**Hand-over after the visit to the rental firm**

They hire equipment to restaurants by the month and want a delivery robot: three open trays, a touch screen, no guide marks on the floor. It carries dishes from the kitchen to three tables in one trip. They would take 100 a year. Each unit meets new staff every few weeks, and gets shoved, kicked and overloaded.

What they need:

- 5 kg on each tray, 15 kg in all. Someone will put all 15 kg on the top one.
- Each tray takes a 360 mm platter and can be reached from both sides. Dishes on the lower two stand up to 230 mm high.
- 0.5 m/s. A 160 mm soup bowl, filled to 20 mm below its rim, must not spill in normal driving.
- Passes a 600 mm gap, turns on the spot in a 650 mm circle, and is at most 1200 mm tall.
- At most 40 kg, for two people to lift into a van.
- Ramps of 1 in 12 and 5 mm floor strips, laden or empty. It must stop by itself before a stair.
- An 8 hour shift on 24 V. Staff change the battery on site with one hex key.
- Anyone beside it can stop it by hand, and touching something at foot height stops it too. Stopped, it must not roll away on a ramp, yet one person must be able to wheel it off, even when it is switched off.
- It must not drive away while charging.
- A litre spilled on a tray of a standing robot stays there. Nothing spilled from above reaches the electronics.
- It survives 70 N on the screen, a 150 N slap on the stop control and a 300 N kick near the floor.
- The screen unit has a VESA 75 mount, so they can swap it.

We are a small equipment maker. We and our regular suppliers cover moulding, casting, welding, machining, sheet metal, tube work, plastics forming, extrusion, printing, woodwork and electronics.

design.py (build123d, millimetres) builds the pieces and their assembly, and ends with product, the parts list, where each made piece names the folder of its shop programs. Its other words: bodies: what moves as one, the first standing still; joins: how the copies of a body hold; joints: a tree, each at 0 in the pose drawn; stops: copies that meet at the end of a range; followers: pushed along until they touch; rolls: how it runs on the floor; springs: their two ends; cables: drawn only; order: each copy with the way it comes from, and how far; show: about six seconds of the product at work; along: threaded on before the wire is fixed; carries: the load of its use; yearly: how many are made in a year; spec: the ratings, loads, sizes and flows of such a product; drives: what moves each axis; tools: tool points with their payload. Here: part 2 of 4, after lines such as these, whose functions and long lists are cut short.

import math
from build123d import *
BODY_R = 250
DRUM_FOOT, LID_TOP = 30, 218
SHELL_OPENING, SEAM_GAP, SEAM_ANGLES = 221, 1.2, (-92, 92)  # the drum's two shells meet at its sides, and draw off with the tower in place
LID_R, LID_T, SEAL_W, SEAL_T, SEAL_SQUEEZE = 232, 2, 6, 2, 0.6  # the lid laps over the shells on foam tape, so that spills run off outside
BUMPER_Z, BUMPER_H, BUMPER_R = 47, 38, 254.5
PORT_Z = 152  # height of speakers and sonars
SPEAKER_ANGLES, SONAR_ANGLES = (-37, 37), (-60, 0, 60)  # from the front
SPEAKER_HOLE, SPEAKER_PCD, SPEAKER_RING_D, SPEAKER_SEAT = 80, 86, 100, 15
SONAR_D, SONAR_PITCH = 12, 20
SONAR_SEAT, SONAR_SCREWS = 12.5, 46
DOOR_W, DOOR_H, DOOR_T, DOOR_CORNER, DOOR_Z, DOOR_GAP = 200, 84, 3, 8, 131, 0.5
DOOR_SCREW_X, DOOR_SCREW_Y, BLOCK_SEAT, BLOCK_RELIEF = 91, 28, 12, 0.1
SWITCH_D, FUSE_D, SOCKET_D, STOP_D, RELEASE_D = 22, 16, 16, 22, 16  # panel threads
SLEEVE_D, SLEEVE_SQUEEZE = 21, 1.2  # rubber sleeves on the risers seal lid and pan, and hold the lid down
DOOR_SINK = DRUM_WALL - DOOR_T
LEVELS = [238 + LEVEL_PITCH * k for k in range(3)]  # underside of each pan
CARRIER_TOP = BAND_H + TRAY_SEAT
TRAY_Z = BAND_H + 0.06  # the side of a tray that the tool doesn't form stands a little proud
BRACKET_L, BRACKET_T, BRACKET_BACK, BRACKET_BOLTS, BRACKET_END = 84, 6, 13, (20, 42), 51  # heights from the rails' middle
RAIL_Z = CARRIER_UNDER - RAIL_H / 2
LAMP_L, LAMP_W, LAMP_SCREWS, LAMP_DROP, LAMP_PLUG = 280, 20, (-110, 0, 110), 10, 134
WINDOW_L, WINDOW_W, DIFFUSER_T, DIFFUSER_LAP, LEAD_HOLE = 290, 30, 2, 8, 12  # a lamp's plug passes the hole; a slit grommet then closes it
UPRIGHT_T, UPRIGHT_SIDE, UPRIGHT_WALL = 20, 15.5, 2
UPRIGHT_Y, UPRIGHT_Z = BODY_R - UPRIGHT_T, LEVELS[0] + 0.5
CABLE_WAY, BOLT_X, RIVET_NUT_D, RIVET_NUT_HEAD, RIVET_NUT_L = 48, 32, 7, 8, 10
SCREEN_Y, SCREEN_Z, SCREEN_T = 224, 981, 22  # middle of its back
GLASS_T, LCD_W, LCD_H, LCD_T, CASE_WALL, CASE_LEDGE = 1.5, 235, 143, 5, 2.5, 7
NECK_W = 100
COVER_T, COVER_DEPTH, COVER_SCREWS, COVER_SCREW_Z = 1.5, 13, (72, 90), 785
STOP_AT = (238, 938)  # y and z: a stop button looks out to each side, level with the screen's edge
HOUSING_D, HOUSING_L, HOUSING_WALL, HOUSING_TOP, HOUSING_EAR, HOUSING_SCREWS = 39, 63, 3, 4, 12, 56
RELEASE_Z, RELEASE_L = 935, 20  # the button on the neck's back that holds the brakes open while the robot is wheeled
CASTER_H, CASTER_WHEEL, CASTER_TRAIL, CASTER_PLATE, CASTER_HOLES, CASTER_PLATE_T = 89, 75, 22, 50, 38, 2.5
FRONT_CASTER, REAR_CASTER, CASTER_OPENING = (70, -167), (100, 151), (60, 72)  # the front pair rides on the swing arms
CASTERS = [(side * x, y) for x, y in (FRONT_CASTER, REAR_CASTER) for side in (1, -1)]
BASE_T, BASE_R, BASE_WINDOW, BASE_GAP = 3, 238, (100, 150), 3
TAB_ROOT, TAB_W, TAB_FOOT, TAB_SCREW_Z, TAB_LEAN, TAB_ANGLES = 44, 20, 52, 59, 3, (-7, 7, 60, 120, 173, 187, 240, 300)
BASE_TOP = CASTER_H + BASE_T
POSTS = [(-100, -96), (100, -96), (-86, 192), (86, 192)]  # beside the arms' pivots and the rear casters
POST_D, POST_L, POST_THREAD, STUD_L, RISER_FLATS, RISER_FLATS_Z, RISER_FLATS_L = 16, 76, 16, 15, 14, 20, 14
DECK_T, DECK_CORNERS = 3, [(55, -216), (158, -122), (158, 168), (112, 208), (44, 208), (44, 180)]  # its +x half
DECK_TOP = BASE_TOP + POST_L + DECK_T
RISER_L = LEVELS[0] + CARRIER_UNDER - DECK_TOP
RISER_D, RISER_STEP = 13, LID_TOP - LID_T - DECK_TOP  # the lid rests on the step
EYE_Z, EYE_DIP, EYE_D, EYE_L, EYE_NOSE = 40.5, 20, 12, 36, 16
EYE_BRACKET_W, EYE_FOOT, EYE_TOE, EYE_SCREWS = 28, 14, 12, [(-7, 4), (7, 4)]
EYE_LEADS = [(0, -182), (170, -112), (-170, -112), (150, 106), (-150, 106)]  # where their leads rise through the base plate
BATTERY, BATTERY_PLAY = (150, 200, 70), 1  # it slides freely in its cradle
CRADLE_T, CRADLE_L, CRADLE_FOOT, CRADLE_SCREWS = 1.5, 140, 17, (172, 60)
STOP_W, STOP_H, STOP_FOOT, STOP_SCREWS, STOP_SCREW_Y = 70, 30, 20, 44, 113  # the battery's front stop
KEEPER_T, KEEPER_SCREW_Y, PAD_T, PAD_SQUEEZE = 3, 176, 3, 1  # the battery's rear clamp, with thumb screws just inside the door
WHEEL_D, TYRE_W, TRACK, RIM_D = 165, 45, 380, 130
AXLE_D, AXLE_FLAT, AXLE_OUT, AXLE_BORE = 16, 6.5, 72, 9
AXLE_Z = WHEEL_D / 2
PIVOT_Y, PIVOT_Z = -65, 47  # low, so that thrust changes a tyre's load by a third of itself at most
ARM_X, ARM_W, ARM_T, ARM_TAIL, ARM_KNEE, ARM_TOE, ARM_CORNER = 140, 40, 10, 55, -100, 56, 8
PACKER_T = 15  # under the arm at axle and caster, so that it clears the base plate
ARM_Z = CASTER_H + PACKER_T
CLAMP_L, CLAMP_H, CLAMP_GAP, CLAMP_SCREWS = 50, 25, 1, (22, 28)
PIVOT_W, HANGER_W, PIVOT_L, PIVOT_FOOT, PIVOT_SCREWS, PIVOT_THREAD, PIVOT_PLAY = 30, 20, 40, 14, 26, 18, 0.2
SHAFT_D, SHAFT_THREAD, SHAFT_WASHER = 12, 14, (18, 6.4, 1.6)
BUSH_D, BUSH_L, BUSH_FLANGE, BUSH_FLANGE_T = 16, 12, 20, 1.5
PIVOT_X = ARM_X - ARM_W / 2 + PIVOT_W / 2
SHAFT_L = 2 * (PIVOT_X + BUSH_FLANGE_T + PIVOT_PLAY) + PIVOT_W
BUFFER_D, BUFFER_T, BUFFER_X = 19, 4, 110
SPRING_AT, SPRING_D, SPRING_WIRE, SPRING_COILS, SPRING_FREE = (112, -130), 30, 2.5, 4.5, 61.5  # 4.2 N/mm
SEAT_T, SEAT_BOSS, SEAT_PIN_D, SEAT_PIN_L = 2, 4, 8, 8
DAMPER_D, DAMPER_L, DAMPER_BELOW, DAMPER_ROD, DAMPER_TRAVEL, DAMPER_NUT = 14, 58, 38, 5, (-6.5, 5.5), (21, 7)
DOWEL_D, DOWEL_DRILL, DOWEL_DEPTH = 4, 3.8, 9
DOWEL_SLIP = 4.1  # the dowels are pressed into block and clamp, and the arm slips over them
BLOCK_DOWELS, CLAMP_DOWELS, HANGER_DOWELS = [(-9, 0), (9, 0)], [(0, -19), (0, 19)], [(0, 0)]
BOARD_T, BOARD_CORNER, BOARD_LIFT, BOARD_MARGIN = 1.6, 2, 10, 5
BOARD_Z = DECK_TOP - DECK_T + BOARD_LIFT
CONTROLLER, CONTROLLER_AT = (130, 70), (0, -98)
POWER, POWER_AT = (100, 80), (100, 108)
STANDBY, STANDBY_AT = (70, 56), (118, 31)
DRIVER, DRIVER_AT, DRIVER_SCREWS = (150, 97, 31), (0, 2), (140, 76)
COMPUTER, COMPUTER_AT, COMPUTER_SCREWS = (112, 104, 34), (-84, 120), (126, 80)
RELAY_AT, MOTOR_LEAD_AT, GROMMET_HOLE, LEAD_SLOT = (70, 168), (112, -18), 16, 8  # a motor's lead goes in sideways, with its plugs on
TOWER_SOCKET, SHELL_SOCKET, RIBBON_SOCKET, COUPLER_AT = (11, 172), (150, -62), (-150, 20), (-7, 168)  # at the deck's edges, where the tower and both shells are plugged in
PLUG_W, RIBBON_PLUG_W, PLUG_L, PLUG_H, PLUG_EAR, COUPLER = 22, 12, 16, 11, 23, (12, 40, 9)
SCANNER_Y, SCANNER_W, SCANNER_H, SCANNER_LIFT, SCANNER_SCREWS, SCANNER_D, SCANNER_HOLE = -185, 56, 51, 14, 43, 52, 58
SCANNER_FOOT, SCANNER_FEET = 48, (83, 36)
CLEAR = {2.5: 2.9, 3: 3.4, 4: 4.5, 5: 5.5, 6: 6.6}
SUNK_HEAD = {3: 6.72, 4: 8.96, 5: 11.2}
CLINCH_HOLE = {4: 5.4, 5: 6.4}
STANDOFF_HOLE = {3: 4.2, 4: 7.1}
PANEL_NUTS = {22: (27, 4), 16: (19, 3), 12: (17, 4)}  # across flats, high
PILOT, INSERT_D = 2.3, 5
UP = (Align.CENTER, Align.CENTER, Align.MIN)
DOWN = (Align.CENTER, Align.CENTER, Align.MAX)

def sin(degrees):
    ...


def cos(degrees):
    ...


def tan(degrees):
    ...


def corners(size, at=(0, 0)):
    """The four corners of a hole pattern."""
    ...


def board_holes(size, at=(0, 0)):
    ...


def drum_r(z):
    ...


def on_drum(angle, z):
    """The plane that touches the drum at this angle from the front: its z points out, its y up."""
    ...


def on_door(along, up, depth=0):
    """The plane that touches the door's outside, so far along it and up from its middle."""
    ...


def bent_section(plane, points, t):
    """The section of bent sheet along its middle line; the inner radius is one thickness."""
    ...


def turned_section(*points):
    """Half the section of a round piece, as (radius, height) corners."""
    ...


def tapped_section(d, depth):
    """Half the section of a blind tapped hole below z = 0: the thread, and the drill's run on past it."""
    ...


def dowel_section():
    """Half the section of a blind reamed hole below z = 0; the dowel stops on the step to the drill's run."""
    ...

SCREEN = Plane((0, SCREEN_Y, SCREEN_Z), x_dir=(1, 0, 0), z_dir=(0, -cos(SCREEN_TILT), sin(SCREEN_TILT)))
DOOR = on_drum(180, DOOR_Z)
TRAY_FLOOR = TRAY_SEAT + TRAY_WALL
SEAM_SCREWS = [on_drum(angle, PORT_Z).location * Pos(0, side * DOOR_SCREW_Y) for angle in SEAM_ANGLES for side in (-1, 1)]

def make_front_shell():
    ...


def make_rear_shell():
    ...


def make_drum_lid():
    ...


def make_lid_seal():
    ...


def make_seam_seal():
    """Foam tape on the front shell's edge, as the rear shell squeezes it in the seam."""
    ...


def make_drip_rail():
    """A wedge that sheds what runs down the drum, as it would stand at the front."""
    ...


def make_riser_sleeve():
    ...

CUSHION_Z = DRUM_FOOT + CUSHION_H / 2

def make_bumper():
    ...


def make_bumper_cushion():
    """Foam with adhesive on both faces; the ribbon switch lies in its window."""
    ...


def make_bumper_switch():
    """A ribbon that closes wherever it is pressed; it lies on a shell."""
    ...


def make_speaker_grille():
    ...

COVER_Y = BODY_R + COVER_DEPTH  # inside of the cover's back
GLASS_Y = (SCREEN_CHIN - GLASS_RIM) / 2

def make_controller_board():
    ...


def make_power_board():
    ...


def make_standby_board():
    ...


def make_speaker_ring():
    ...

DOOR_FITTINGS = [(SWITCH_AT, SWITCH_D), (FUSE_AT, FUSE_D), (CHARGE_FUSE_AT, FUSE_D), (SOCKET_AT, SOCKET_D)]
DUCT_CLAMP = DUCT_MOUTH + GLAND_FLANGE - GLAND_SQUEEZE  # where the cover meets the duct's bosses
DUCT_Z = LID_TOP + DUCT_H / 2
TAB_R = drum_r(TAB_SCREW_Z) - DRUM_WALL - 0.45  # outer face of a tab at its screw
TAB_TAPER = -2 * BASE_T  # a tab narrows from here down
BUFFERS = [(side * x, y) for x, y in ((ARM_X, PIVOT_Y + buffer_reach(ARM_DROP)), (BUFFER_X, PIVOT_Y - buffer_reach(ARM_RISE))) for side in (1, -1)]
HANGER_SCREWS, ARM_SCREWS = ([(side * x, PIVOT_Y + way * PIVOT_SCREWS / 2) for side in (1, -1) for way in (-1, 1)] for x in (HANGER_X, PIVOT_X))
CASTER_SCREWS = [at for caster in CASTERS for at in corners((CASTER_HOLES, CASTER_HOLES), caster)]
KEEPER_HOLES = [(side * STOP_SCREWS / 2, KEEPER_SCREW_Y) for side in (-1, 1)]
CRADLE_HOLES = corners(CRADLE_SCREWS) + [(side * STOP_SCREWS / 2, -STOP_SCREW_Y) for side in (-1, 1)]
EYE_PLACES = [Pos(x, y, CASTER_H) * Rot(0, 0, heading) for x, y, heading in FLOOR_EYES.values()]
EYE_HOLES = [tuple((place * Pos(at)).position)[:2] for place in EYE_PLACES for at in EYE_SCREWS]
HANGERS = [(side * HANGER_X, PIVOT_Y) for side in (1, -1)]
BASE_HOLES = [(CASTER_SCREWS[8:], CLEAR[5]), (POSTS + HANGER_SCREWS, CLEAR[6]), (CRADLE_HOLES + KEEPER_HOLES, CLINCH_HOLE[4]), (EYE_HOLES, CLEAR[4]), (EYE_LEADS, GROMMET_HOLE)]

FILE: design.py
def tab_line():
    """Middle line of a tab as (radius, z); it leans in, so that its broad root clears the drum."""
    r = TAB_R - BASE_T / 2
    return [(BASE_R - 3, BASE_T / 2), *[(r + (TAB_SCREW_Z - CASTER_H - z) * tan(TAB_LEAN), z) for z in (BASE_T / 2, TAB_FOOT - CASTER_H)]]


def base_outline():
    """A disc, notched for the tyres, the arms' blocks and the motors' leads, and open over the front casters and under the battery."""
    front, rear = PIVOT_Y - PIVOT_L / 2 - 7, CLAMP_L / 2 + 6
    notches = (((TRACK - TYRE_W) / 2 - BASE_GAP, front, -front), (ARM_X - ARM_W / 2 - BASE_GAP, front, rear), (BATTERY[0] / 2 + CRADLE_FOOT + 1, -9, 9))
    with BuildSketch() as outline:
        Circle(BASE_R)
        for x, start, end in notches:
            with Locations([(side * (x + BASE_R / 2), (start + end) / 2) for side in (-1, 1)]):
                Rectangle(BASE_R, end - start, mode=Mode.SUBTRACT)
        fillet(outline.vertices(), 3)
        with Locations(CASTERS[:2]):
            RectangleRounded(*CASTER_OPENING, 5, mode=Mode.SUBTRACT)
        RectangleRounded(*BASE_WINDOW, 15, mode=Mode.SUBTRACT)
    return outline.sketch


def make_tab():
    """One of the base plate's tabs, as it stands at the front."""
    foot = TAB_FOOT - CASTER_H
    with BuildPart() as tab:
        extrude(bent_section(Plane((0, 0, 0), x_dir=(0, -1, 0), z_dir=(-1, 0, 0)), tab_line(), BASE_T), TAB_ROOT / 2, both=True)
        with BuildSketch(Plane.XZ):
            Polygon((TAB_ROOT / 2, TAB_TAPER), (TAB_W / 2, foot), (TAB_W / 2, foot - 1), (TAB_ROOT / 2, foot - 1), align=None)
            mirror(about=Plane.YZ)
        extrude(amount=BODY_R, both=True, mode=Mode.SUBTRACT)
    return tab.part


def make_base_plate():
    tab = make_tab()
    with BuildPart() as plate:
        extrude(base_outline(), BASE_T)
        add([Rot(0, 0, angle) * tab for angle in TAB_ANGLES])
        for places, d in BASE_HOLES:
            with Locations(places):
                Hole(d / 2)
        with Locations(HANGERS):
            Hole(DOWEL_D / 2)
        with Locations(*[Pos(0, 0, -CASTER_H) * on_drum(angle, TAB_SCREW_Z).location for angle in TAB_ANGLES]):
            Hole(1.5, 10)
    return plate.part


def make_post():
    with BuildPart() as post:
        Cylinder(POST_D / 2, POST_L, align=UP)
        chamfer(post.edges().filter_by(GeomType.CIRCLE), 0.5)
        for end in (Plane.XY.offset(POST_L), -Plane.XY):
            revolve(end * tapped_section(6, POST_THREAD), Axis.Z, mode=Mode.SUBTRACT)
    return post.part


def make_riser():
    with BuildPart() as riser:
        Cylinder(POST_D / 2, RISER_STEP, align=UP)
        Cylinder(RISER_D / 2, RISER_L, align=UP)
        rims = riser.edges().filter_by(GeomType.CIRCLE).group_by(Axis.Z)
        chamfer(rims[0] + rims[-1], 0.5)
        revolve(turned_section((0, 0), (0, -STUD_L), (2.2, -STUD_L), (3, 0.8 - STUD_L), (3, -2.5), (2.3, -2.5), (2.3, 0)), Axis.Z)  # M6 stud with its relief
        revolve(Plane.XY.offset(RISER_L) * tapped_section(5, POST_THREAD), Axis.Z, mode=Mode.SUBTRACT)
        with Locations([(side * (RISER_FLATS + 4) / 2, 0, RISER_FLATS_Z) for side in (-1, 1)]):
            Box(4, POST_D, RISER_FLATS_L, mode=Mode.SUBTRACT)  # for a spanner
    return riser.part


DECK_NUTS = corners(DRIVER_SCREWS, DRIVER_AT) + corners(COMPUTER_SCREWS, COMPUTER_AT) + corners(SCANNER_FEET, (0, SCANNER_Y)) + [(RELAY_AT[0] + 22, RELAY_AT[1] - 6)]
DECK_NUTS += [(TOWER_SOCKET[0], TOWER_SOCKET[1] - PLUG_EAR), (SHELL_SOCKET[0] - PLUG_EAR, SHELL_SOCKET[1]), (RIBBON_SOCKET[0] + PLUG_EAR, RIBBON_SOCKET[1])]
DECK_STANDOFFS = board_holes(CONTROLLER, CONTROLLER_AT) + board_holes(POWER, POWER_AT) + board_holes(STANDBY, STANDBY_AT)
GROMMETS = [(side * MOTOR_LEAD_AT[0], MOTOR_LEAD_AT[1]) for side in (-1, 1)]
SPRINGS = [(side * SPRING_AT[0], SPRING_AT[1]) for side in (1, -1)]
DECK_HOLES = [(POSTS, CLEAR[6]), (DECK_NUTS, CLINCH_HOLE[4]), (DECK_STANDOFFS, STANDOFF_HOLE[3]), (SPRINGS, DAMPER_D + 0.3)]


def deck_outline():
    """Cut back in front for the speakers, and at the rear for the cables from the door; slotted for the motors' leads."""
    with BuildSketch() as outline:
        Polygon(*DECK_CORNERS, *[(-x, y) for x, y in reversed(DECK_CORNERS)], align=None)
        fillet(outline.vertices(), 6)
        with Locations(GROMMETS):
            Circle(GROMMET_HOLE / 2, mode=Mode.SUBTRACT)
        with Locations([(x + math.copysign(BASE_R / 2, x), y) for x, y in GROMMETS]):
            Rectangle(BASE_R, LEAD_SLOT, mode=Mode.SUBTRACT)
    return outline.sketch


def make_deck():
    with BuildPart() as deck:
        extrude(deck_outline(), DECK_T)
        for places, d in DECK_HOLES:
            with Locations(places):
                Hole(d / 2)
    return deck.part


def hat_line(width, height, foot, t):
    """Middle line of a hat section whose inside is so wide and high."""
    half = [(width / 2 + t / 2, height + t / 2), (width / 2 + t / 2, t / 2), (width / 2 + foot, t / 2)]
    return [(-x, z) for x, z in reversed(half)] + half


CRADLE_LINE = hat_line(BATTERY[0] + 2 * BATTERY_PLAY, BATTERY[2] + BATTERY_PLAY, CRADLE_FOOT, CRADLE_T)
SCANNER_LINE = hat_line(SCANNER_W + 2, SCANNER_LIFT - CRADLE_T, SCANNER_FOOT - SCANNER_W / 2 - 1, CRADLE_T)
STOP_LINE = [(CRADLE_T / 2, STOP_H), (CRADLE_T / 2, CRADLE_T / 2), (STOP_FOOT, CRADLE_T / 2)]
KEEPER_Y = BATTERY[1] / 2 + PAD_T - PAD_SQUEEZE
KEEPER_LINE = [(KEEPER_T / 2, STOP_H), (KEEPER_T / 2, KEEPER_T / 2), (KEEPER_SCREW_Y + 9 - KEEPER_Y, KEEPER_T / 2)]


def make_battery_cradle():
    with BuildPart() as cradle:
        extrude(bent_section(Plane.XZ, CRADLE_LINE, CRADLE_T), CRADLE_L / 2, both=True)
        with Locations(corners(CRADLE_SCREWS)):
            Hole(CLEAR[4] / 2, 2 * CRADLE_T)
    return cradle.part


def make_battery_stop():
    with BuildPart() as stop:
        extrude(bent_section(Plane.YZ, STOP_LINE, CRADLE_T), STOP_W / 2, both=True)
        with Locations([(side * STOP_SCREWS / 2, STOP_SCREW_Y - BATTERY[1] / 2) for side in (-1, 1)]):
            Hole(CLEAR[4] / 2)
    return stop.part


def make_battery_clamp():
    with BuildPart() as clamp:
        extrude(bent_section(Plane.YZ, KEEPER_LINE, KEEPER_T), STOP_W / 2, both=True)
        with Locations([(x, y - KEEPER_Y) for x, y in KEEPER_HOLES]):
            Hole(CLEAR[4] / 2)
    return clamp.part


def make_battery_pad():
    with BuildPart() as pad:
        with BuildSketch():
            RectangleRounded(STOP_W - 10, STOP_H - 10, 3)
        extrude(amount=PAD_T)
    return pad.part


def make_scanner_bracket():
    with BuildPart() as bracket:
        extrude(bent_section(Plane.XZ, SCANNER_LINE, CRADLE_T), SCANNER_W / 2, both=True)
        with Locations(corners(SCANNER_FEET)):
            Hole(CLEAR[4] / 2)
        with GridLocations(SCANNER_SCREWS, SCANNER_SCREWS, 2, 2):
            Hole(CLEAR[2.5] / 2)
    return bracket.part


EYE_AT = (0, EYE_Z - CASTER_H)  # the sensor's place in its bracket's section
EYE_LINE = [(EYE_TOE * sin(EYE_DIP), EYE_AT[1] - EYE_TOE * cos(EYE_DIP)), ((EYE_AT[1] + CRADLE_T / 2) * tan(EYE_DIP), -CRADLE_T / 2), (EYE_FOOT, -CRADLE_T / 2)]
EYE_SEAT = Pos(0, *EYE_AT) * Rot(EYE_DIP - 90, 0, 0) * Pos(0, 0, -CRADLE_T / 2)  # the outer face of its leg; z points back along the beam


def make_sensor_bracket():
    """Hangs under the base plate at z = 0, and aims a step sensor toward -y and down."""
    with BuildPart() as bracket:
        extrude(bent_section(Plane.YZ, EYE_LINE, CRADLE_T), EYE_BRACKET_W / 2, both=True)
        with Locations(EYE_SCREWS):
            Hole(CLINCH_HOLE[4] / 2, 2 * CRADLE_T)
        with Locations(EYE_SEAT):
            Hole(EYE_D / 2 + 0.15, 2 * CRADLE_T)
    return bracket.part


# ---- Suspension

BUSH_BORE, BUSH_SEAT = SHAFT_D + 0.2, BUSH_D + 0.08  # the shaft is bright bar, h9; pressing a bush in closes its bore by 0.08
ARM_HOLES = [(corners(CLAMP_SCREWS, (ARM_X, 0)) + ARM_SCREWS[:2], CLEAR[6]), (CASTER_SCREWS[:4], CLEAR[5]), ([SPRING_AT], SEAT_PIN_D)]
ARM_DOWELS = [(PIVOT_X + x, PIVOT_Y + y) for x, y in BLOCK_DOWELS] + [(ARM_X + x, y) for x, y in CLAMP_DOWELS]
SPRING_Z = ARM_Z + ARM_T + SEAT_T
SPRING_L = DECK_TOP - DECK_T - SPRING_Z
SEAT_BOSS_D, SEAT_PIN = SPRING_D - 2 * SPRING_WIRE - 0.6, SEAT_PIN_D + 0.1


def pivot_blank(width, top, bore, dowels):
    """A block on the pivot shaft, built about its bore, with two tapped holes and its dowels' holes in its top."""
    with BuildPart() as block:
        with Locations((0, 0, -PIVOT_FOOT)):
            Box(width, PIVOT_L, top + PIVOT_FOOT, align=UP)
        with Locations(Plane.YZ.offset(width / 2), -Plane.YZ.offset(-width / 2)):
            CounterSinkHole(bore / 2, bore / 2 + 0.5, width / 2, counter_sink_angle=90)
        for y in (-PIVOT_SCREWS / 2, PIVOT_SCREWS / 2):
            revolve(Pos(0, y, top) * tapped_section(6, PIVOT_THREAD), Axis((0, y, 0), (0, 0, 1)), mode=Mode.SUBTRACT)
        for x, y in dowels:
            revolve(Pos(x, y, top) * dowel_section(), Axis((x, y, 0), (0, 0, 1)), mode=Mode.SUBTRACT)
    return block.part


def make_pivot_block():
    return pivot_blank(PIVOT_W, ARM_Z - PIVOT_Z, BUSH_D, BLOCK_DOWELS)


def make_shaft_hanger():
    with BuildPart() as hanger:
        add(pivot_blank(HANGER_W, CASTER_H - PIVOT_Z, SHAFT_D, HANGER_DOWELS))
        Cylinder(2.5, PIVOT_FOOT, align=DOWN, mode=Mode.SUBTRACT)  # M5, for the set screw
    return hanger.part


def make_pivot_shaft():
    with BuildPart() as shaft:
        Cylinder(SHAFT_D / 2, SHAFT_L, align=UP)
        chamfer(shaft.edges().filter_by(GeomType.CIRCLE), 0.5)
        for end in (Plane.XY.offset(SHAFT_L), -Plane.XY):
            revolve(end * tapped_section(6, SHAFT_THREAD), Axis.Z, mode=Mode.SUBTRACT)
    return shaft.part


def make_pivot_bush():
    bore, seat = BUSH_BORE / 2, BUSH_SEAT / 2
    with BuildPart() as bush:
        revolve(turned_section((bore + 0.4, BUSH_FLANGE_T), (BUSH_FLANGE / 2, BUSH_FLANGE_T), (BUSH_FLANGE / 2, 0), (seat, 0), (seat, 0.5 - BUSH_L), (seat - 0.5, -BUSH_L), (bore, -BUSH_L), (bore, BUSH_FLANGE_T - 0.4)), Axis.Z)
    return bush.part


def arm_outline():
    """The left arm from above: straight from its tail past axle and pivot, then slanting in to a toe over the caster."""
    inner, outer = ARM_X - ARM_W / 2, ARM_X + ARM_W / 2
    (near, front), (far, _), (_, back), _ = corners((ARM_TOE, ARM_TOE), FRONT_CASTER)
    with BuildSketch() as outline:
        Polygon((inner, ARM_TAIL), (inner, ARM_KNEE), (inner + back - ARM_KNEE, back), (near, back), (near, front), (far, front), (far, FRONT_CASTER[1] - 5), (outer, ARM_KNEE), (outer, ARM_TAIL), align=None)
        fillet(outline.vertices(), ARM_CORNER)
    return outline.sketch


def make_swing_arm():
    """Turned over, it is the right arm."""
    with BuildPart() as arm:
        extrude(arm_outline(), ARM_T / 2, both=True)
        for places, d in ARM_HOLES:
            with Locations(places):
                Hole(d / 2)
        with Locations(ARM_DOWELS):
            Hole(DOWEL_SLIP / 2)
    return arm.part


def make_arm_spring():
    return make_ring(SPRING_D, SPRING_D - 2 * SPRING_WIRE, SPRING_L)


def make_spring_seat():
    """Pressed into the arm at z = 0; its boss centres the spring and takes the damper's rod."""
    pin, boss, top = SEAT_PIN / 2, SEAT_BOSS_D / 2, SEAT_T + SEAT_BOSS
    with BuildPart() as seat:
        revolve(turned_section((0, -SEAT_PIN_L), (pin - 0.5, -SEAT_PIN_L), (pin, 0.5 - SEAT_PIN_L), (pin, 0), (SPRING_D / 2, 0), (SPRING_D / 2, SEAT_T), (boss, SEAT_T), (boss, top - 1), (boss - 1, top), (0, top)), Axis.Z)
    return seat.part


def make_packer(size, pattern, d):
    with BuildPart() as packer:
        Box(*size, PACKER_T, align=UP)
        with Locations(corners(pattern)):
            Hole(d / 2)
    return packer.part


def make_axle_packer():
    with BuildPart() as packer:
        add(make_packer((ARM_W, CLAMP_L), CLAMP_SCREWS, CLEAR[6]))
        with Locations(CLAMP_DOWELS):
            Hole(CLEAR[DOWEL_D] / 2)
    return packer.part


def make_caster_packer():
    return make_packer((CASTER_PLATE, CASTER_PLATE), (CASTER_HOLES, CASTER_HOLES), CLEAR[5])


def make_axle_clamp():
    """Built about the axle; it draws the axle's flat up against the arm's packer."""
    top = AXLE_FLAT - CLAMP_GAP
    with BuildPart() as clamp:
        with Locations((0, 0, top)):
            Box(ARM_W, CLAMP_L, CLAMP_H, align=DOWN)
        with BuildSketch(Plane.YZ):
            Circle(AXLE_D / 2)
            Rectangle(AXLE_D, AXLE_D, align=(Align.CENTER, Align.MIN))
        extrude(amount=ARM_W, both=True, mode=Mode.SUBTRACT)
        with Locations(corners(CLAMP_SCREWS)):
            Hole(3)
        for x, y in CLAMP_DOWELS:
            revolve(Pos(x, y, top) * dowel_section(), Axis((x, y, 0), (0, 0, 1)), mode=Mode.SUBTRACT)
    return clamp.part


def make_ring(outer, inner, height):
    with BuildPart() as ring:
        Cylinder(outer / 2, height, align=UP)
        Hole(inner / 2)
    return ring.part


def make_buffer():
    with BuildPart() as buffer:
        Cylinder(BUFFER_D / 2, BUFFER_T, align=UP)
    return buffer.part


# ---- Hub motor, bought as one unit; z points out along the axle, y up. Its sizes are those of the 6.5 inch class

HUB_HALF, STACK_D, STACK_W, YOKE_D, SLOTS, MAGNETS, MAGNET_T = TYRE_W / 2, 105, 20, 64, 27, 30, 3
HUB_BORE = STACK_D + 1 + 2 * MAGNET_T
HUB_BEARINGS = (-21, 9)  # 6003, 17 x 35 x 10
BRAKE_D, LINING_T, BRAKE_GAP, BRAKE_PLATE_T, BRAKE_T, CAP_WALL = 68, 1.5, 0.2, 2.5, 11, 1.5
BRAKE_Z = HUB_HALF + LINING_T + BRAKE_GAP + BRAKE_PLATE_T


def make_hub_axle():
    inner, outer = HUB_BEARINGS
    with BuildPart() as axle:
        revolve(turned_section((0, -AXLE_OUT), (AXLE_D / 2 - 0.5, -AXLE_OUT), (AXLE_D / 2, 0.5 - AXLE_OUT), (AXLE_D / 2, inner - 3), (8.5, inner - 3), (8.5, inner + 10), (11, inner + 10), (11, -3),
                               (YOKE_D / 2 - 3, -3), (YOKE_D / 2 - 3, -STACK_W / 2), (YOKE_D / 2, -STACK_W / 2), (YOKE_D / 2, STACK_W / 2), (YOKE_D / 2 - 3, STACK_W / 2), (YOKE_D / 2 - 3, 1),
                               (11, 1), (11, outer), (8.5, outer), (8.5, outer + 10), (AXLE_D / 2, outer + 10), (AXLE_D / 2, BRAKE_Z + BRAKE_T), (0, BRAKE_Z + BRAKE_T)), Axis.Z)
        with Locations((0, AXLE_FLAT, ARM_X + ARM_W / 2 - TRACK / 2)):
            Box(AXLE_D, AXLE_D, AXLE_OUT, align=(Align.CENTER, Align.MIN, Align.MAX), mode=Mode.SUBTRACT)
        with Locations((0, 0, -AXLE_OUT)):
            Cylinder(AXLE_BORE / 2, AXLE_OUT - 4, align=UP, mode=Mode.SUBTRACT)
        with Locations((0, 0, -7)):
            Cylinder(3, 12, rotation=(90, 0, 0), align=UP, mode=Mode.SUBTRACT)
        Hole(2)  # the brake's two wires
    return axle.part


def make_hub_stator():
    with BuildPart() as stator:
        with BuildSketch():
            Circle(STACK_D / 2)
            with PolarLocations(STACK_D / 2, SLOTS):
                Rectangle(6, 2.4, mode=Mode.SUBTRACT)
            Circle(YOKE_D / 2, mode=Mode.SUBTRACT)
        extrude(amount=STACK_W / 2, both=True)
    return stator.part


def make_hub_winding():
    """The end turns of the coils on one side of the stack."""
    with BuildPart() as winding:
        with BuildSketch():
            Circle(39)
            Circle(36, mode=Mode.SUBTRACT)
            with PolarLocations(43, SLOTS, start_angle=180 / SLOTS):
                Rectangle(12, 7.6)
        extrude(amount=4.5)
    return winding.part


def make_hub_magnets():
    with BuildPart() as magnets:
        with BuildSketch():
            Circle(HUB_BORE / 2)
            Circle(HUB_BORE / 2 - MAGNET_T, mode=Mode.SUBTRACT)
            with PolarLocations(HUB_BORE / 2 - MAGNET_T, MAGNETS):
                Rectangle(MAGNET_T, 1, mode=Mode.SUBTRACT)
        extrude(amount=STACK_W / 2, both=True)
    return magnets.part


def make_hub_shell():
    seat = HUB_BEARINGS[1]
    with BuildPart() as shell:
        revolve(turned_section((15, HUB_HALF), (RIM_D / 2 - 2, HUB_HALF), (RIM_D / 2, HUB_HALF - 2), (RIM_D / 2, -HUB_HALF + 4), (HUB_BORE / 2, -HUB_HALF + 4), (HUB_BORE / 2, HUB_HALF - 3),
                               (21.5, HUB_HALF - 3), (21.5, seat), (17.5, seat), (17.5, seat + 10), (15, seat + 10)), Axis.Z)
    return shell.part


def make_hub_cover():
    seat = HUB_BEARINGS[0]
    with BuildPart() as cover:
        revolve(turned_section((9, -HUB_HALF), (RIM_D / 2 - 1, -HUB_HALF), (RIM_D / 2, 1 - HUB_HALF), (RIM_D / 2, 4 - HUB_HALF), (HUB_BORE / 2, 4 - HUB_HALF), (HUB_BORE / 2, 6 - HUB_HALF), (HUB_BORE / 2 - 3, 6 - HUB_HALF),
                               (HUB_BORE / 2 - 3, 3 - HUB_HALF), (21.5, 3 - HUB_HALF), (21.5, seat + 10), (17.5, seat + 10), (17.5, seat), (15, seat), (15, seat - 0.5), (9, seat - 0.5)), Axis.Z)
        with Locations((0, 0, -HUB_HALF)):
            with PolarLocations(HUB_BORE / 2 + 4, 6):
                Cylinder(3.2, 1.2, align=DOWN)  # heads of the cover's screws
    return cover.part


def make_hub_brake():
    """The magnet body on the axle, with its potted coil and the bores of its six springs."""
    with BuildPart() as brake:
        add(make_ring(BRAKE_D, AXLE_D, BRAKE_T))
        with PolarLocations(14, 6):
            Cylinder(3, BRAKE_T - 2, align=UP, mode=Mode.SUBTRACT)
    return brake.part


def make_hub_brake_plate():
    return make_ring(BRAKE_D, AXLE_D + 2, BRAKE_PLATE_T)


def make_hub_brake_lining():
    return make_ring(BRAKE_D, BRAKE_D - 24, LINING_T)


def make_hub_cap():
    height = BRAKE_Z + BRAKE_T + 1 - HUB_HALF
    with BuildPart() as cap:
        Cylinder(BRAKE_D / 2 + 2 + CAP_WALL, height + CAP_WALL, align=UP)
        fillet(cap.edges().group_by(Axis.Z)[-1], 2)
        Cylinder(BRAKE_D / 2 + 2, height, align=UP, mode=Mode.SUBTRACT)
    return cap.part


def make_hub_encoder():
    """The board with the three Hall sensors and the encoder's pick-up."""
    return make_ring(YOKE_D - 8, 24, 1.6)


def make_hub_bearing_inner():
    return make_ring(22.8, 17, 10)


def make_hub_bearing_outer():
    return make_ring(35, 22.9, 10)


def make_tyre():
    with BuildPart() as tyre:
        with BuildSketch(Plane.XZ) as section:
            with Locations((RIM_D / 2, 0)):
                Rectangle((WHEEL_D - RIM_D) / 2, TYRE_W, align=(Align.MIN, Align.CENTER))
            fillet(section.vertices().group_by(Axis.X)[-1], 11)
            with Locations([(WHEEL_D / 2, z) for z in (-8, 8)]):
                Rectangle(4, 2, mode=Mode.SUBTRACT)
        revolve(axis=Axis.Z)
    return tyre.part


# ---- Other bought units, to catalogue sizes

CASTER_NECK = CASTER_H - CASTER_PLATE_T - 6
BATTERY_SOCKET_Z = 50


def make_caster_plate():
    with BuildPart() as plate:
        with BuildSketch(Plane.XY.offset(CASTER_H)):
            RectangleRounded(CASTER_PLATE, CASTER_PLATE, 5)
            with GridLocations(CASTER_HOLES, CASTER_HOLES, 2, 2):
                Circle(CLEAR[5] / 2, mode=Mode.SUBTRACT)
        extrude(amount=-CASTER_PLATE_T)
        with Locations((0, 0, CASTER_NECK)):
            Cylinder(16, 6, align=UP)  # ball race
        with Locations((0, 0, CASTER_NECK)):
            Cylinder(4, 20, align=DOWN)  # king pin
    return plate.part


def make_caster_fork():
    with BuildPart() as fork:
        with BuildSketch(Plane.YZ):
            with Locations((CASTER_TRAIL, CASTER_WHEEL / 2)):
                Circle(10)
            with Locations((0, CASTER_NECK - 15)):
                Rectangle(18, 24)
            make_hull()
        extrude(amount=8, both=True)
        with Locations((0, 0, CASTER_NECK - 0.05)):
            Cylinder(15, 4, align=DOWN)
            Cylinder(4.05, 21, align=DOWN, mode=Mode.SUBTRACT)
        with Locations(Plane.YZ.shift_origin((0, CASTER_TRAIL, CASTER_WHEEL / 2))):
            Hole(4.05)
    return fork.part


def make_caster_wheels():
    with BuildPart() as wheels:
        with Locations((0, 0, -15.5), (0, 0, 15.5)):
            Cylinder(CASTER_WHEEL / 2, 14)
        fillet(wheels.edges().filter_by(GeomType.CIRCLE), 3)
        with Locations((0, 0, -22.5), (0, 0, 22.5)):
            Cylinder(CASTER_WHEEL / 2 - 8, 4, mode=Mode.SUBTRACT)
        Cylinder(4, 43)
    return wheels.part


def make_damper():
    """Its threaded body; the deck's underside is z = 0."""
    with BuildPart() as damper:
        with Locations((0, 0, -DAMPER_BELOW)):
            Cylinder(DAMPER_D / 2, DAMPER_L, align=UP)
            chamfer(damper.edges().filter_by(GeomType.CIRCLE), 0.8)
            Cylinder(DAMPER_ROD / 2 + 0.03, DAMPER_L / 2, align=UP, mode=Mode.SUBTRACT)
    return damper.part

def make_damper_rod():
    """With its domed button, whose tip is z = 0."""
    with BuildPart() as rod:
        with Locations((0, 0, 10)):
            Sphere(10)
        Cylinder(5, 4, align=UP, mode=Mode.INTERSECT)
        with Locations((0, 0, 4)):
            Cylinder(DAMPER_ROD / 2, DAMPER_L / 2 - 1, align=UP)
    return rod.part


def make_battery():
    with BuildPart() as battery:
        Box(*BATTERY, align=UP)
        fillet(battery.edges().filter_by(Axis.Y), 5)
        with Locations((0, BATTERY[1] / 2, BATTERY_SOCKET_Z)):
            Box(36, 10, 12, align=(Align.CENTER, Align.MIN, Align.CENTER))  # XT60 socket
        with Locations((-50, BATTERY[1] / 2, BATTERY_SOCKET_Z)):
            Box(12, 10, 8, align=(Align.CENTER, Align.MIN, Align.CENTER))  # XT30 charging socket
        with BuildSketch(Plane.XY.offset(BATTERY_SOCKET_Z)):  # webbing loop to pull it out by
            with Locations((48, BATTERY[1] / 2)):
                RectangleRounded(40, 100, 18)
                RectangleRounded(37, 97, 16.5, mode=Mode.SUBTRACT)
        extrude(amount=10, both=True)
    return battery.part


def make_motor_driver():
    length, width, height = DRIVER
    with BuildPart() as driver:
        Box(length, width, 3, align=UP)
        Box(length - 22, width, height, align=UP)
        with Locations((0, 0, height)):
            with GridLocations(8, 0, 13, 1):
                Box(4, width, 6, align=DOWN, mode=Mode.SUBTRACT)
        with Locations([(side * (length / 2 - 8), -8, 17) for side in (-1, 1)]):
            Box(8, 40, 12)  # motor and encoder plugs
        with Locations((10, width / 2 + 3, 17)):
            Box(30, 8, 12)  # supply plug
        with Locations((0, -width / 2 - 1, 17)):
            Box(14, 6, 8)  # RS-485 plug
        with Locations(corners(DRIVER_SCREWS)):
            Hole(CLEAR[4] / 2)
    return driver.part


def make_computer():
    length, width, height = COMPUTER
    with BuildPart() as computer:
        Box(*COMPUTER, align=UP)
        fillet(computer.edges().filter_by(Axis.Z), 6)
        Box(COMPUTER_SCREWS[0] + 10, COMPUTER_SCREWS[1] + 12, 2, align=UP)
        with Locations((0, 0, height)):
            with GridLocations(0, 8, 1, 11):
                Box(length, 4, 5, align=DOWN, mode=Mode.SUBTRACT)
        with Locations([(length / 2, y, 16) for y in (-24, 0, 24)], [(x, -width / 2, 16) for x in (-46, -30, -14)]):
            Box(12, 12, 7)  # plugs
        with Locations((-length / 2, 0, 22)):
            Cylinder(4, 22, rotation=(0, -90, 0), align=UP)  # Wi-Fi aerial
        with Locations(corners(COMPUTER_SCREWS)):
            Hole(CLEAR[4] / 2)
    return computer.part


def make_relay():
    with BuildPart() as relay:
        Box(28, 26, 28, align=UP)
        with Locations((21, -6, 0)):
            Box(15, 14, 2, align=UP)
        with Locations((22, -6, 0)):
            Hole(CLEAR[4] / 2)
        with Locations([(-17, y, z) for y in (-7, 7) for z in (8, 20)]):
            Box(8, 6.3, 3)  # blades 30, 87, 85 and 86 with their receptacles
    return relay.part


def make_scanner():
    with BuildPart() as scanner:
        with BuildSketch():
            RectangleRounded(SCANNER_W, SCANNER_W, 5)
        extrude(amount=27)
        Cylinder(SCANNER_D / 2, SCANNER_H, align=UP)
        fillet(scanner.edges().group_by(Axis.Z)[-1], 2)
        with Locations(-Plane.XY):
            with GridLocations(SCANNER_SCREWS, SCANNER_SCREWS, 2, 2):
                Hole(1.25, 6)
    return scanner.part


def make_sonar():
    with BuildPart() as sonar:
        with BuildSketch():
            RectangleRounded(22, SONAR_SCREWS + 8, 4)
            with GridLocations(0, SONAR_SCREWS, 1, 2):
                Circle(1.6, mode=Mode.SUBTRACT)
        extrude(amount=-2.5)
        Box(22, 36, 9, align=DOWN)
        with GridLocations(0, SONAR_PITCH, 1, 2):
            Cylinder(SONAR_D / 2, SONAR_SEAT - 0.6, align=UP)
    return sonar.part


def make_speaker():
    with BuildPart() as speaker:
        with BuildSketch():
            RectangleRounded(78, 78, 14)
            with PolarLocations(SPEAKER_PCD / 2, 4, start_angle=45):
                Circle(1.7, mode=Mode.SUBTRACT)
        extrude(amount=-2.5)
        revolve(turned_section((0, -1), (36, -1), (36, -4), (20, -17), (22.5, -17), (22.5, -29), (0, -29)), Axis.Z)
        revolve(turned_section((0, 1), (34, 1), (34, 0), (10, -12), (0, -9)), Axis.Z, mode=Mode.SUBTRACT)
    return speaker.part


def make_display_board():
    with BuildPart() as board:
        Box(100, 56, 1.6, align=DOWN)
        with Locations([(x, 12, 0) for x in (-7, 7)]):
            Box(11, 10, 5, align=DOWN)
    return board.part


def make_panel_unit(d, flange, behind, knob=0):
    """A switch, holder or socket with a threaded barrel; the panel's face is z = 0."""
    with BuildPart() as unit:
        Cylinder(flange / 2, 2.5, align=UP)
        Cylinder(d / 2, 12, align=DOWN)
        Cylinder(d / 2 - 1.5, behind, align=DOWN)
        if knob:
            Cylinder(d / 2 - 2.5, knob, align=UP)
        chamfer(unit.edges().group_by(Axis.Z)[-1], 0.6)
    return unit.part


def make_main_switch():
    return make_panel_unit(SWITCH_D, 26, 30, 5)


def make_fuse_holder():
    return make_panel_unit(FUSE_D, 19, 40, 6)


def make_charging_socket():
    with BuildPart() as socket:
        add(make_panel_unit(SOCKET_D, 19, 18))
        with Locations((0, 0, 2.5)):
            Hole(6, 9)
        with Locations((0, 0, -7)):
            with PolarLocations(3.5, 3, start_angle=90):
                Cylinder(1, 7, align=UP)
    return socket.part


def make_socket_cap():
    """A rubber bung with a pull tab; it lies on the socket's rim at z = 0."""
    with BuildPart() as cap:
        with BuildSketch():
            Circle(9.5)
            SlotCenterPoint((6, 0), (12, 0), 8)
        extrude(amount=2)
        Cylinder(6.15, 2.2, align=DOWN)
    return cap.part


def make_release_button():
    return make_panel_unit(RELEASE_D, 19, RELEASE_L, 4)


def make_stop_button():
    with BuildPart() as button:
        add(make_panel_unit(STOP_D, 27, 34, 12))
        revolve(turned_section((0, 11), (15, 11), (15, 17), (11, 20), (0, 21)), Axis.Z)
    return button.part


def grommet(bore, hole, sheet):
    """Its groove takes the sheet from z = 0 up."""
    with BuildPart() as ring:
        revolve(turned_section((bore / 2, -1.5), (hole / 2, -1.5), (hole / 2 + 1, 0), (hole / 2, 0), (hole / 2, sheet), (hole / 2 + 2, sheet), (hole / 2 + 2, sheet + 1.5), (bore / 2, sheet + 1.5)), Axis.Z)
    return ring.part


def slit(ring):
    """A grommet that is cut open along +x, to go round a lead that has its plugs on."""
    with BuildPart() as split_ring:
        add(ring)
        Box(GROMMET_HOLE, 0.3, GROMMET_HOLE, align=(Align.MIN, Align.CENTER, Align.CENTER), mode=Mode.SUBTRACT)
    return split_ring.part


def make_grommet():
    return slit(grommet(11, GROMMET_HOLE, DECK_T))


def make_scanner_grommet():
    return grommet(SCANNER_D - 1, SCANNER_HOLE, LID_T)


def make_lead_grommet():
    with BuildPart() as bush:
        revolve(turned_section((2.2, -BRACKET_T + 0.2), (LEAD_HOLE / 2, -BRACKET_T + 0.2), (LEAD_HOLE / 2, 0), (LEAD_HOLE / 2 + 1, 0), (LEAD_HOLE / 2 + 1, 1.2), (2.2, 1.2)), Axis.Z)
    return slit(bush.part)


def make_floor_sensor():
    """A threaded barrel that looks along -z; its bracket lies from z = 0 up."""
    with BuildPart() as sensor:
        with Locations((0, 0, -EYE_NOSE)):
            Cylinder(EYE_D / 2, EYE_L, align=UP)
        chamfer(sensor.edges().filter_by(GeomType.CIRCLE), 0.5)
    return sensor.part


def make_harness_socket(width):
    """Its mouth is at y = 0 and looks along +y; a rib keys the plug."""
    with BuildPart() as receptacle:
        Box(width, PLUG_L, PLUG_H + 2, align=(Align.CENTER, Align.MAX, Align.MIN))
        Box(12, PLUG_EAR + 6, 2, align=(Align.CENTER, Align.MAX, Align.MIN))
        with Locations((0, 0, 3.5)):
            Box(width - 3, 8, PLUG_H - 3, align=(Align.CENTER, Align.MAX, Align.MIN), mode=Mode.SUBTRACT)
            with Locations((width / 6, 0, 0)):
                Box(2, 8, 1.5, align=(Align.CENTER, Align.MAX, Align.MIN))
        with Locations((0, -PLUG_EAR, 2)):
            Hole(CLEAR[4] / 2)
    return receptacle.part


def make_harness_plug(width):
    with BuildPart() as plug:
        with Locations((0, 0, 3.5)):
            Box(width - 2.94, 7.5, PLUG_H - 3, align=(Align.CENTER, Align.MAX, Align.MIN))  # a friction lock
            with Locations((width / 6, 0, 0)):
                Box(2.4, 8, 1.7, align=(Align.CENTER, Align.MAX, Align.MIN), mode=Mode.SUBTRACT)
        with Locations((0, 0, 2)):
            Box(width, PLUG_L, PLUG_H, align=(Align.CENTER, Align.MIN, Align.MIN))
    return plug.part


def make_usb_coupler():
    with BuildPart() as coupler:
        Box(*COUPLER, align=UP)
        fillet(coupler.edges().filter_by(Axis.Y).group_by(Axis.Z)[-1], 2)
    return coupler.part


def make_cable_clamp():
    with BuildPart() as clamp:
        with BuildSketch(Plane.XZ):
            with Locations((0, 4.5)):
                RectangleRounded(25, 9, 1)
            with Locations((0, 5)):
                RectangleRounded(20, 5, 1, mode=Mode.SUBTRACT)
        extrude(amount=6, both=True)
    return clamp.part


# ---- Standard parts


def make_screw(d, length, head, socket):
    """head: the corners of its half section, from the shank round to the top."""
    top = head[-1][1]
    with BuildPart() as screw:
        revolve(turned_section((0, -length), (0.4 * d, -length), (d / 2, 0.1 * d - length), *head, (0, top)), Axis.Z)
        with BuildSketch(Plane.XY.offset(top)):
            RegularPolygon(socket / 2, 6, major_radius=False)
        extrude(amount=-0.35 * d, mode=Mode.SUBTRACT)
    return screw.part


def make_button_screw(d, length):
    across, high, socket = {2.5: (4.7, 1.4, 1.5), 3: (5.7, 1.65, 2), 4: (7.6, 2.2, 2.5), 5: (9.5, 2.75, 3), 6: (10.5, 3.3, 4)}[d]
    return make_screw(d, length, [(d / 2, 0), (across / 2, 0), (across / 2, 0.15 * high), (0.4 * across, 0.65 * high), (0.62 * socket, high)], socket)


def make_sunk_screw(d, length):
    return make_screw(d, length, [(d / 2, (d - SUNK_HEAD[d]) / 2), (SUNK_HEAD[d] / 2, 0)], {3: 2, 4: 2.5, 5: 3}[d])


def make_cap_screw(length):
    return make_screw(6, length, [(3, 0), (5, 0), (5, 5.5), (4.5, 6)], 5)


def make_set_screw():
    return make_screw(5, 8, [(2.5, -0.4), (2.1, 0)], 2.5)


def make_thumb_screw():
    with BuildPart() as screw:
        revolve(turned_section((0, -10), (1.6, -10), (2, -9.6), (2, 0), (4, 0), (4, 6), (8, 6), (8, 9), (7.5, 9.5), (0, 9.5)), Axis.Z)
    return screw.part


def make_tapping_screw():
    with BuildPart() as screw:
        revolve(turned_section((0, -9.5), (0.3, -9.5), (1.45, -7.2), (1.45, 0), (2.75, 0), (2.75, 1.4), (1.8, 2.4), (0, 2.4)), Axis.Z)
        with Locations((0, 0, 2.4)):
            with PolarLocations(0, 2, angular_range=180):
                Box(3, 0.7, 1.2, align=DOWN, mode=Mode.SUBTRACT)
    return screw.part


def make_nut(d, across, high, collar=0):
    with BuildPart() as nut:
        with BuildSketch():
            RegularPolygon(across / 2, 6, major_radius=False)
        extrude(amount=high)
        if collar:
            Cylinder(0.47 * across, high + collar, align=UP)
        Hole(d / 2)
    return nut.part


def make_dowel(length):
    with BuildPart() as dowel:
        Cylinder(DOWEL_D / 2, length, align=UP)
        chamfer(dowel.edges().filter_by(GeomType.CIRCLE), 0.4)
    return dowel.part


def make_clinch_nut(d):
    across, high = {4: (7.9, 2), 5: (8.7, 2)}[d]
    with BuildPart() as nut:
        Cylinder(across / 2, high, align=UP)
        Cylinder(CLINCH_HOLE[d] / 2, 0.9, align=DOWN)
        Hole(d / 2)
    return nut.part


def make_standoff(d, length):
    return make_ring(STANDOFF_HOLE[d], d, length)


def make_insert():
    with BuildPart() as insert:
        Cylinder(INSERT_D / 2, 8, align=DOWN)
        Hole(2)
    return insert.part


def make_rivet_nut():
    """As it is set: its small head lies flush at z = 0, and its shank has bulged behind the wall."""
    shank, head, wall = RIVET_NUT_D / 2, RIVET_NUT_HEAD / 2, UPRIGHT_WALL
    with BuildPart() as nut:
        revolve(turned_section((2.5, 0), (head, 0), (shank, shank - head), (shank, -wall), (shank + 1, -wall), (shank + 1, -wall - 1.2), (shank, -wall - 1.5), (shank, -RIVET_NUT_L), (2.5, -RIVET_NUT_L)), Axis.Z)
    return nut.part


# ---- Places

FLIP = Rot(180, 0, 0)
TO_FRONT, TO_REAR = Rot(90, 0, 0), Rot(-90, 0, 0)  # turn z toward -y, toward +y
SIDES = {"left": 1, "right": -1}  # it drives toward -y
ENDS = [Rot(0, 0, 0), Rot(0, 0, 180)]  # rear upright, front upright
PORTS = {angle: on_drum(angle, PORT_Z).location for angle in SPEAKER_ANGLES + SONAR_ANGLES}
HUBS = [Plane((side * TRACK / 2, 0, AXLE_Z), x_dir=(0, side, 0), z_dir=(side, 0, 0)).location for side in SIDES.values()]
PIVOTS = [(side * PIVOT_X, PIVOT_Y, PIVOT_Z) for side in SIDES.values()]
SHAFT_ENDS = [Plane((0, PIVOT_Y, PIVOT_Z), x_dir=(0, side, 0), z_dir=(side, 0, 0)).location for side in SIDES.values()]
AXLES = [(side * ARM_X, 0) for side in SIDES.values()]
GLASS = SCREEN.location * Pos(0, GLASS_Y, SCREEN_T - GLASS_T)
LAMPS = [Plane((0, 0, level + CARRIER_TOP - LAMP_DROP), x_dir=(0, 1, 0), z_dir=(0, 0, -1)).location for level in LEVELS[1:]]
BRACKETS = [end * Pos(0, UPRIGHT_Y, level + RAIL_Z) * TO_FRONT * Rot(0, 0, turn) for level, turn in zip(LEVELS, (0, 180, 180)) for end in ENDS]
SOCKETS = [Pos(*TOWER_SOCKET, DECK_TOP), Pos(*SHELL_SOCKET, DECK_TOP) * Rot(0, 0, -90)]
RIBBON_PLUG = Pos(*RIBBON_SOCKET, DECK_TOP) * Rot(0, 0, 90)
HOUSINGS = [Plane((side * NECK_W / 2, *STOP_AT), x_dir=(0, side, 0), z_dir=(side, 0, 0)).location for side in SIDES.values()]
EYES = [place * EYE_SEAT for place in EYE_PLACES]
BLOCKS = [DOOR.location * on_door(side * DOOR_SCREW_X, 0, -DOOR_SINK).location * Rot(0, 0, 90 - 90 * side) for side in (-1, 1)]
BLOCKS += [on_drum(angle, PORT_Z).location * Rot(0, 0, 180 * (angle > 0)) for angle in SEAM_ANGLES]
SWITCH, FUSE, CHARGE_FUSE, SOCKET = (DOOR.location * on_door(*at).location for at, d in DOOR_FITTINGS)
STOPS = [housing * Pos(0, 0, HOUSING_L) for housing in HOUSINGS]
RELEASE = Pos(0, COVER_Y + COVER_T, RELEASE_Z) * TO_REAR
DUCT_COVER = Pos(0, DUCT_CLAMP, DUCT_Z) * TO_REAR
SCANNER_Z = DECK_TOP + SCANNER_LIFT
TRAY_FLOORS = [level + TRAY_Z + TRAY_FLOOR for level in LEVELS]


def at(points, z, turn=Rot(0, 0, 0)):
    return [Pos(x, y, z) * turn for x, y in points]


def each(places, *moves):
    """Every move from every place."""
    return [place * move for place in places for move in moves]


def on_levels(points, z, turn=Rot(0, 0, 0), levels=LEVELS):
    return [place for level in levels for place in at(points, level + z, turn)]


def behind_door(d):
    """Where a panel nut's edges meet the door's hollow side."""
    return Pos(0, 0, -DOOR_T - (PANEL_NUTS[d][0] / 2) ** 2 / (2 * (drum_r(DOOR_Z) - DOOR_T))) * FLIP * Rot(0, 0, 30)


def placed(piece, places):
    return [place * piece for place in places]


if __name__ == "__main__":
    assembly = Compound(children=[
        Pos(0, 0, CASTER_H) * make_base_plate(),  # Base plate-1
        *placed(make_caster_plate(), at(CASTERS, 0)),  # Caster plate
        *placed(make_caster_fork(), at(CASTERS, 0)),  # Caster fork
        *placed(make_caster_wheels(), each(at(CASTERS, CASTER_WHEEL / 2), Pos(0, CASTER_TRAIL, 0) * Rot(0, 90, 0))),  # Caster wheels
        *placed(make_button_screw(5, 35), at(CASTER_SCREWS[:8], ARM_Z + ARM_T)),  # Front caster screw
        *placed(make_button_screw(5, 14), at(CASTER_SCREWS[8:], BASE_TOP)),  # Caster screw
        *placed(make_nut(5, 8, 4.7, 1.5), at(CASTER_SCREWS, CASTER_H - CASTER_PLATE_T, FLIP)),  # Caster nut
        *placed(make_post(), at(POSTS, BASE_TOP)),  # Post
        *placed(make_button_screw(6, 16), at(POSTS, CASTER_H, FLIP)),  # Post screw
        *placed(make_sensor_bracket(), EYE_PLACES),  # Sensor bracket
        *placed(make_clinch_nut(4), at(EYE_HOLES, CASTER_H - CRADLE_T, FLIP)),  # Bracket nut
        *placed(make_button_screw(4, 8), at(EYE_HOLES, BASE_TOP)),  # Sensor screw
        *placed(make_floor_sensor(), EYES),  # Floor sensor
        *placed(make_nut(12, *PANEL_NUTS[12]), each(EYES, Pos(0, 0, CRADLE_T), FLIP)),  # Sensor nut
        *placed(make_shaft_hanger(), at(HANGERS, PIVOT_Z)),  # Shaft hanger
        *placed(make_dowel(12), at(HANGERS, CASTER_H - DOWEL_DEPTH)),  # Hanger dowel
        *placed(make_button_screw(6, 16), at(HANGER_SCREWS, BASE_TOP)),  # Hanger screw
        SHAFT_ENDS[0] * Pos(0, 0, -SHAFT_L / 2) * make_pivot_shaft(),  # Pivot shaft-1
        *placed(make_set_screw(), at(HANGERS, PIVOT_Z - SHAFT_D / 2 - 8, FLIP)),  # Set screw
        *placed(make_pivot_block(), [Pos(pivot) for pivot in PIVOTS]),  # Pivot block
        *placed(make_dowel(18), each([Pos(pivot) for pivot in PIVOTS], *at(BLOCK_DOWELS, ARM_Z - PIVOT_Z - DOWEL_DEPTH))),  # Block dowel
        *placed(make_pivot_bush(), each(SHAFT_ENDS, Pos(0, 0, PIVOT_X + PIVOT_W / 2), Pos(0, 0, PIVOT_X - PIVOT_W / 2) * FLIP)),  # Pivot bush
        *placed(make_ring(*SHAFT_WASHER), each(SHAFT_ENDS, Pos(0, 0, SHAFT_L / 2))),  # Shaft washer
        *placed(make_button_screw(6, 12), each(SHAFT_ENDS, Pos(0, 0, SHAFT_L / 2 + SHAFT_WASHER[2]))),  # Shaft screw
        *placed(make_swing_arm(), [Pos(0, 0, ARM_Z + ARM_T / 2) * Rot(0, turn, 0) for turn in (0, 180)]),  # Swing arm
        *placed(make_cap_screw(25), at(ARM_SCREWS, ARM_Z + ARM_T)),  # Arm screw
        *placed(make_caster_packer(), at(CASTERS[:2], CASTER_H)),  # Caster packer
        *placed(make_axle_packer(), at(AXLES, AXLE_Z + AXLE_FLAT)),  # Axle packer
        *placed(make_axle_clamp(), at(AXLES, AXLE_Z)),  # Axle clamp
        *placed(make_dowel(35), each(at(AXLES, AXLE_Z), *at(CLAMP_DOWELS, AXLE_FLAT - CLAMP_GAP - DOWEL_DEPTH))),  # Clamp dowel
        *placed(make_cap_screw(45), each(at(AXLES, ARM_Z + ARM_T), *at(corners(CLAMP_SCREWS), 0))),  # Clamp screw
        *placed(make_buffer(), at(BUFFERS, BASE_TOP)),  # Buffer
        *placed(make_spring_seat(), at(SPRINGS, ARM_Z + ARM_T)),  # Spring seat
        *placed(make_arm_spring(), at(SPRINGS, SPRING_Z)),  # Arm spring
        *placed(make_damper(), at(SPRINGS, DECK_TOP - DECK_T)),  # Damper
        *placed(make_damper_rod(), at(SPRINGS, SPRING_Z + SEAT_BOSS)),  # Damper rod
        *placed(make_nut(DAMPER_D, *DAMPER_NUT), at(SPRINGS, DECK_TOP) + at(SPRINGS, DECK_TOP - DECK_T, FLIP)),  # Damper nut
        *placed(make_hub_axle(), HUBS),  # Hub axle
        *placed(make_hub_stator(), HUBS),  # Hub stator
        *placed(make_hub_winding(), each(HUBS, Pos(0, 0, STACK_W / 2), FLIP * Pos(0, 0, STACK_W / 2))),  # Hub winding
        *placed(make_hub_encoder(), each(HUBS, Pos(0, 0, 1))),  # Hub encoder
        *placed(make_hub_bearing_inner(), each(HUBS, *[Pos(0, 0, z) for z in HUB_BEARINGS])),  # Hub bearing inner ring
        *placed(make_hub_bearing_outer(), each(HUBS, *[Pos(0, 0, z) for z in HUB_BEARINGS])),  # Hub bearing outer ring
        *placed(make_hub_magnets(), HUBS),  # Hub magnets
        *placed(make_hub_shell(), HUBS),  # Hub shell
        *placed(make_hub_cover(), HUBS),  # Hub cover
        *placed(make_hub_brake(), each(HUBS, Pos(0, 0, BRAKE_Z))),  # Hub brake
        *placed(make_hub_brake_plate(), each(HUBS, Pos(0, 0, BRAKE_Z - BRAKE_PLATE_T))),  # Hub brake plate
        *placed(make_hub_brake_lining(), each(HUBS, Pos(0, 0, HUB_HALF))),  # Hub brake lining
        *placed(make_hub_cap(), each(HUBS, Pos(0, 0, HUB_HALF))),  # Hub cap
        *placed(make_tyre(), HUBS),  # Tyre
        Pos(0, 0, BASE_TOP) * make_battery(),  # Battery-1
        Pos(0, 0, BASE_TOP) * make_battery_cradle(),  # Battery cradle-1
        ENDS[1] * Pos(0, BATTERY[1] / 2, BASE_TOP) * make_battery_stop(),  # Battery stop-1
        Pos(0, KEEPER_Y, BASE_TOP) * make_battery_clamp(),  # Battery clamp-1
        Pos(0, KEEPER_Y, BASE_TOP + STOP_H / 2 + KEEPER_T) * TO_FRONT * make_battery_pad(),  # Battery pad-1
        *placed(make_thumb_screw(), at(KEEPER_HOLES, BASE_TOP + KEEPER_T)),  # Thumb screw
        *placed(make_clinch_nut(4), at(CRADLE_HOLES + KEEPER_HOLES, CASTER_H, FLIP)),  # Cradle nut
        *placed(make_button_screw(4, 8), at(CRADLE_HOLES, BASE_TOP + CRADLE_T)),  # Cradle screw
        Pos(0, 0, DECK_TOP - DECK_T) * make_deck(),  # Deck-1
        *placed(make_clinch_nut(4), at(DECK_NUTS, DECK_TOP - DECK_T, FLIP)),  # Deck nut
        *placed(make_button_screw(4, 8), [Pos(x, y, DECK_TOP + foot) for (x, y), foot in zip(DECK_NUTS, [3] * 4 + [2] * 4 + [CRADLE_T] * 4 + [2] * 4)]),  # Deck screw
        *placed(make_standoff(3, BOARD_LIFT), at(DECK_STANDOFFS, DECK_TOP - DECK_T)),  # Board standoff
        *placed(make_button_screw(3, 6), at(DECK_STANDOFFS, BOARD_Z + BOARD_T)),  # Board screw
        *placed(make_grommet(), at(GROMMETS, DECK_TOP - DECK_T) + at(EYE_LEADS, CASTER_H)),  # Grommet
        Pos(*CONTROLLER_AT, BOARD_Z) * make_controller_board(),  # Controller board-1
        Pos(*POWER_AT, BOARD_Z) * make_power_board(),  # Power board-1
        Pos(*STANDBY_AT, BOARD_Z) * make_standby_board(),  # Standby board-1
        Pos(*DRIVER_AT, DECK_TOP) * make_motor_driver(),  # Motor driver-1
        Pos(*COMPUTER_AT, DECK_TOP) * make_computer(),  # Computer-1
        Pos(*RELAY_AT, DECK_TOP) * make_relay(),  # Motor relay-1
        *placed(make_harness_socket(PLUG_W), SOCKETS),  # Harness socket
        *placed(make_harness_plug(PLUG_W), SOCKETS),  # Harness plug
        RIBBON_PLUG * make_harness_socket(RIBBON_PLUG_W),  # Ribbon socket-1
        RIBBON_PLUG * make_harness_plug(RIBBON_PLUG_W),  # Ribbon plug-1
        Pos(*COUPLER_AT, DECK_TOP) * make_usb_coupler(),  # USB coupler-1
        Pos(0, SCANNER_Y, DECK_TOP) * make_scanner_bracket(),  # Scanner bracket-1
        Pos(0, SCANNER_Y, SCANNER_Z) * make_scanner(),  # Laser scanner-1
        *placed(make_button_screw(2.5, 6), at(corners((SCANNER_SCREWS, SCANNER_SCREWS), (0, SCANNER_Y)), SCANNER_Z - CRADLE_T, FLIP)),  # Scanner screw
        *placed(make_riser(), at(POSTS, DECK_TOP)),  # Riser
        Pos(0, 0, LID_TOP - LID_T) * make_drum_lid(),  # Drum lid-1
        Pos(0, 0, LID_TOP - LID_T - SEAL_T) * make_lid_seal(),  # Lid seal-1
        Pos(0, SCANNER_Y, LID_TOP - LID_T) * make_scanner_grommet(),  # Scanner grommet-1
        *placed(make_riser_sleeve(), at(POSTS, LID_TOP - SLEEVE_SQUEEZE / 2)),  # Riser sleeve
        Pos(0, 0, 0) * make_front_shell(),  # Front shell-1
        Pos(0, 0, 0) * make_rear_shell(),  # Rear shell-1
        *placed(make_seam_seal(), ENDS),  # Seam seal
        ENDS[1] * make_drip_rail(),  # Drip rail-1
        *placed(make_button_screw(4, 10), SEAM_SCREWS),  # Seam screw
        *placed(make_sunk_screw(3, 8), [on_drum(angle, TAB_SCREW_Z).location for angle in TAB_ANGLES]),  # Drum screw
        *placed(make_bumper(), each(ENDS, Pos(0, 0, BUMPER_Z) * TO_FRONT)),  # Bumper
        *placed(make_bumper_cushion(), each(ENDS, Pos(0, 0, CUSHION_Z) * TO_FRONT)),  # Bumper cushion
        *placed(make_bumper_switch(), ENDS),  # Bumper switch
        *placed(make_speaker_grille(), [PORTS[angle] for angle in SPEAKER_ANGLES]),  # Speaker grille
        *placed(make_speaker_ring(), [PORTS[angle] for angle in SPEAKER_ANGLES]),  # Speaker ring
        *placed(make_speaker(), [PORTS[angle] * Pos(0, 0, -SPEAKER_SEAT) for angle in SPEAKER_ANGLES]),  # Speaker
        *placed(make_tapping_screw(), [PORTS[angle] * Rot(0, 0, turn) * Pos(SPEAKER_PCD / 2, 0, -SPEAKER_SEAT - 2.5) * FLIP for angle in SPEAKER_ANGLES for turn in range(45, 360, 90)]),  # Speaker screw
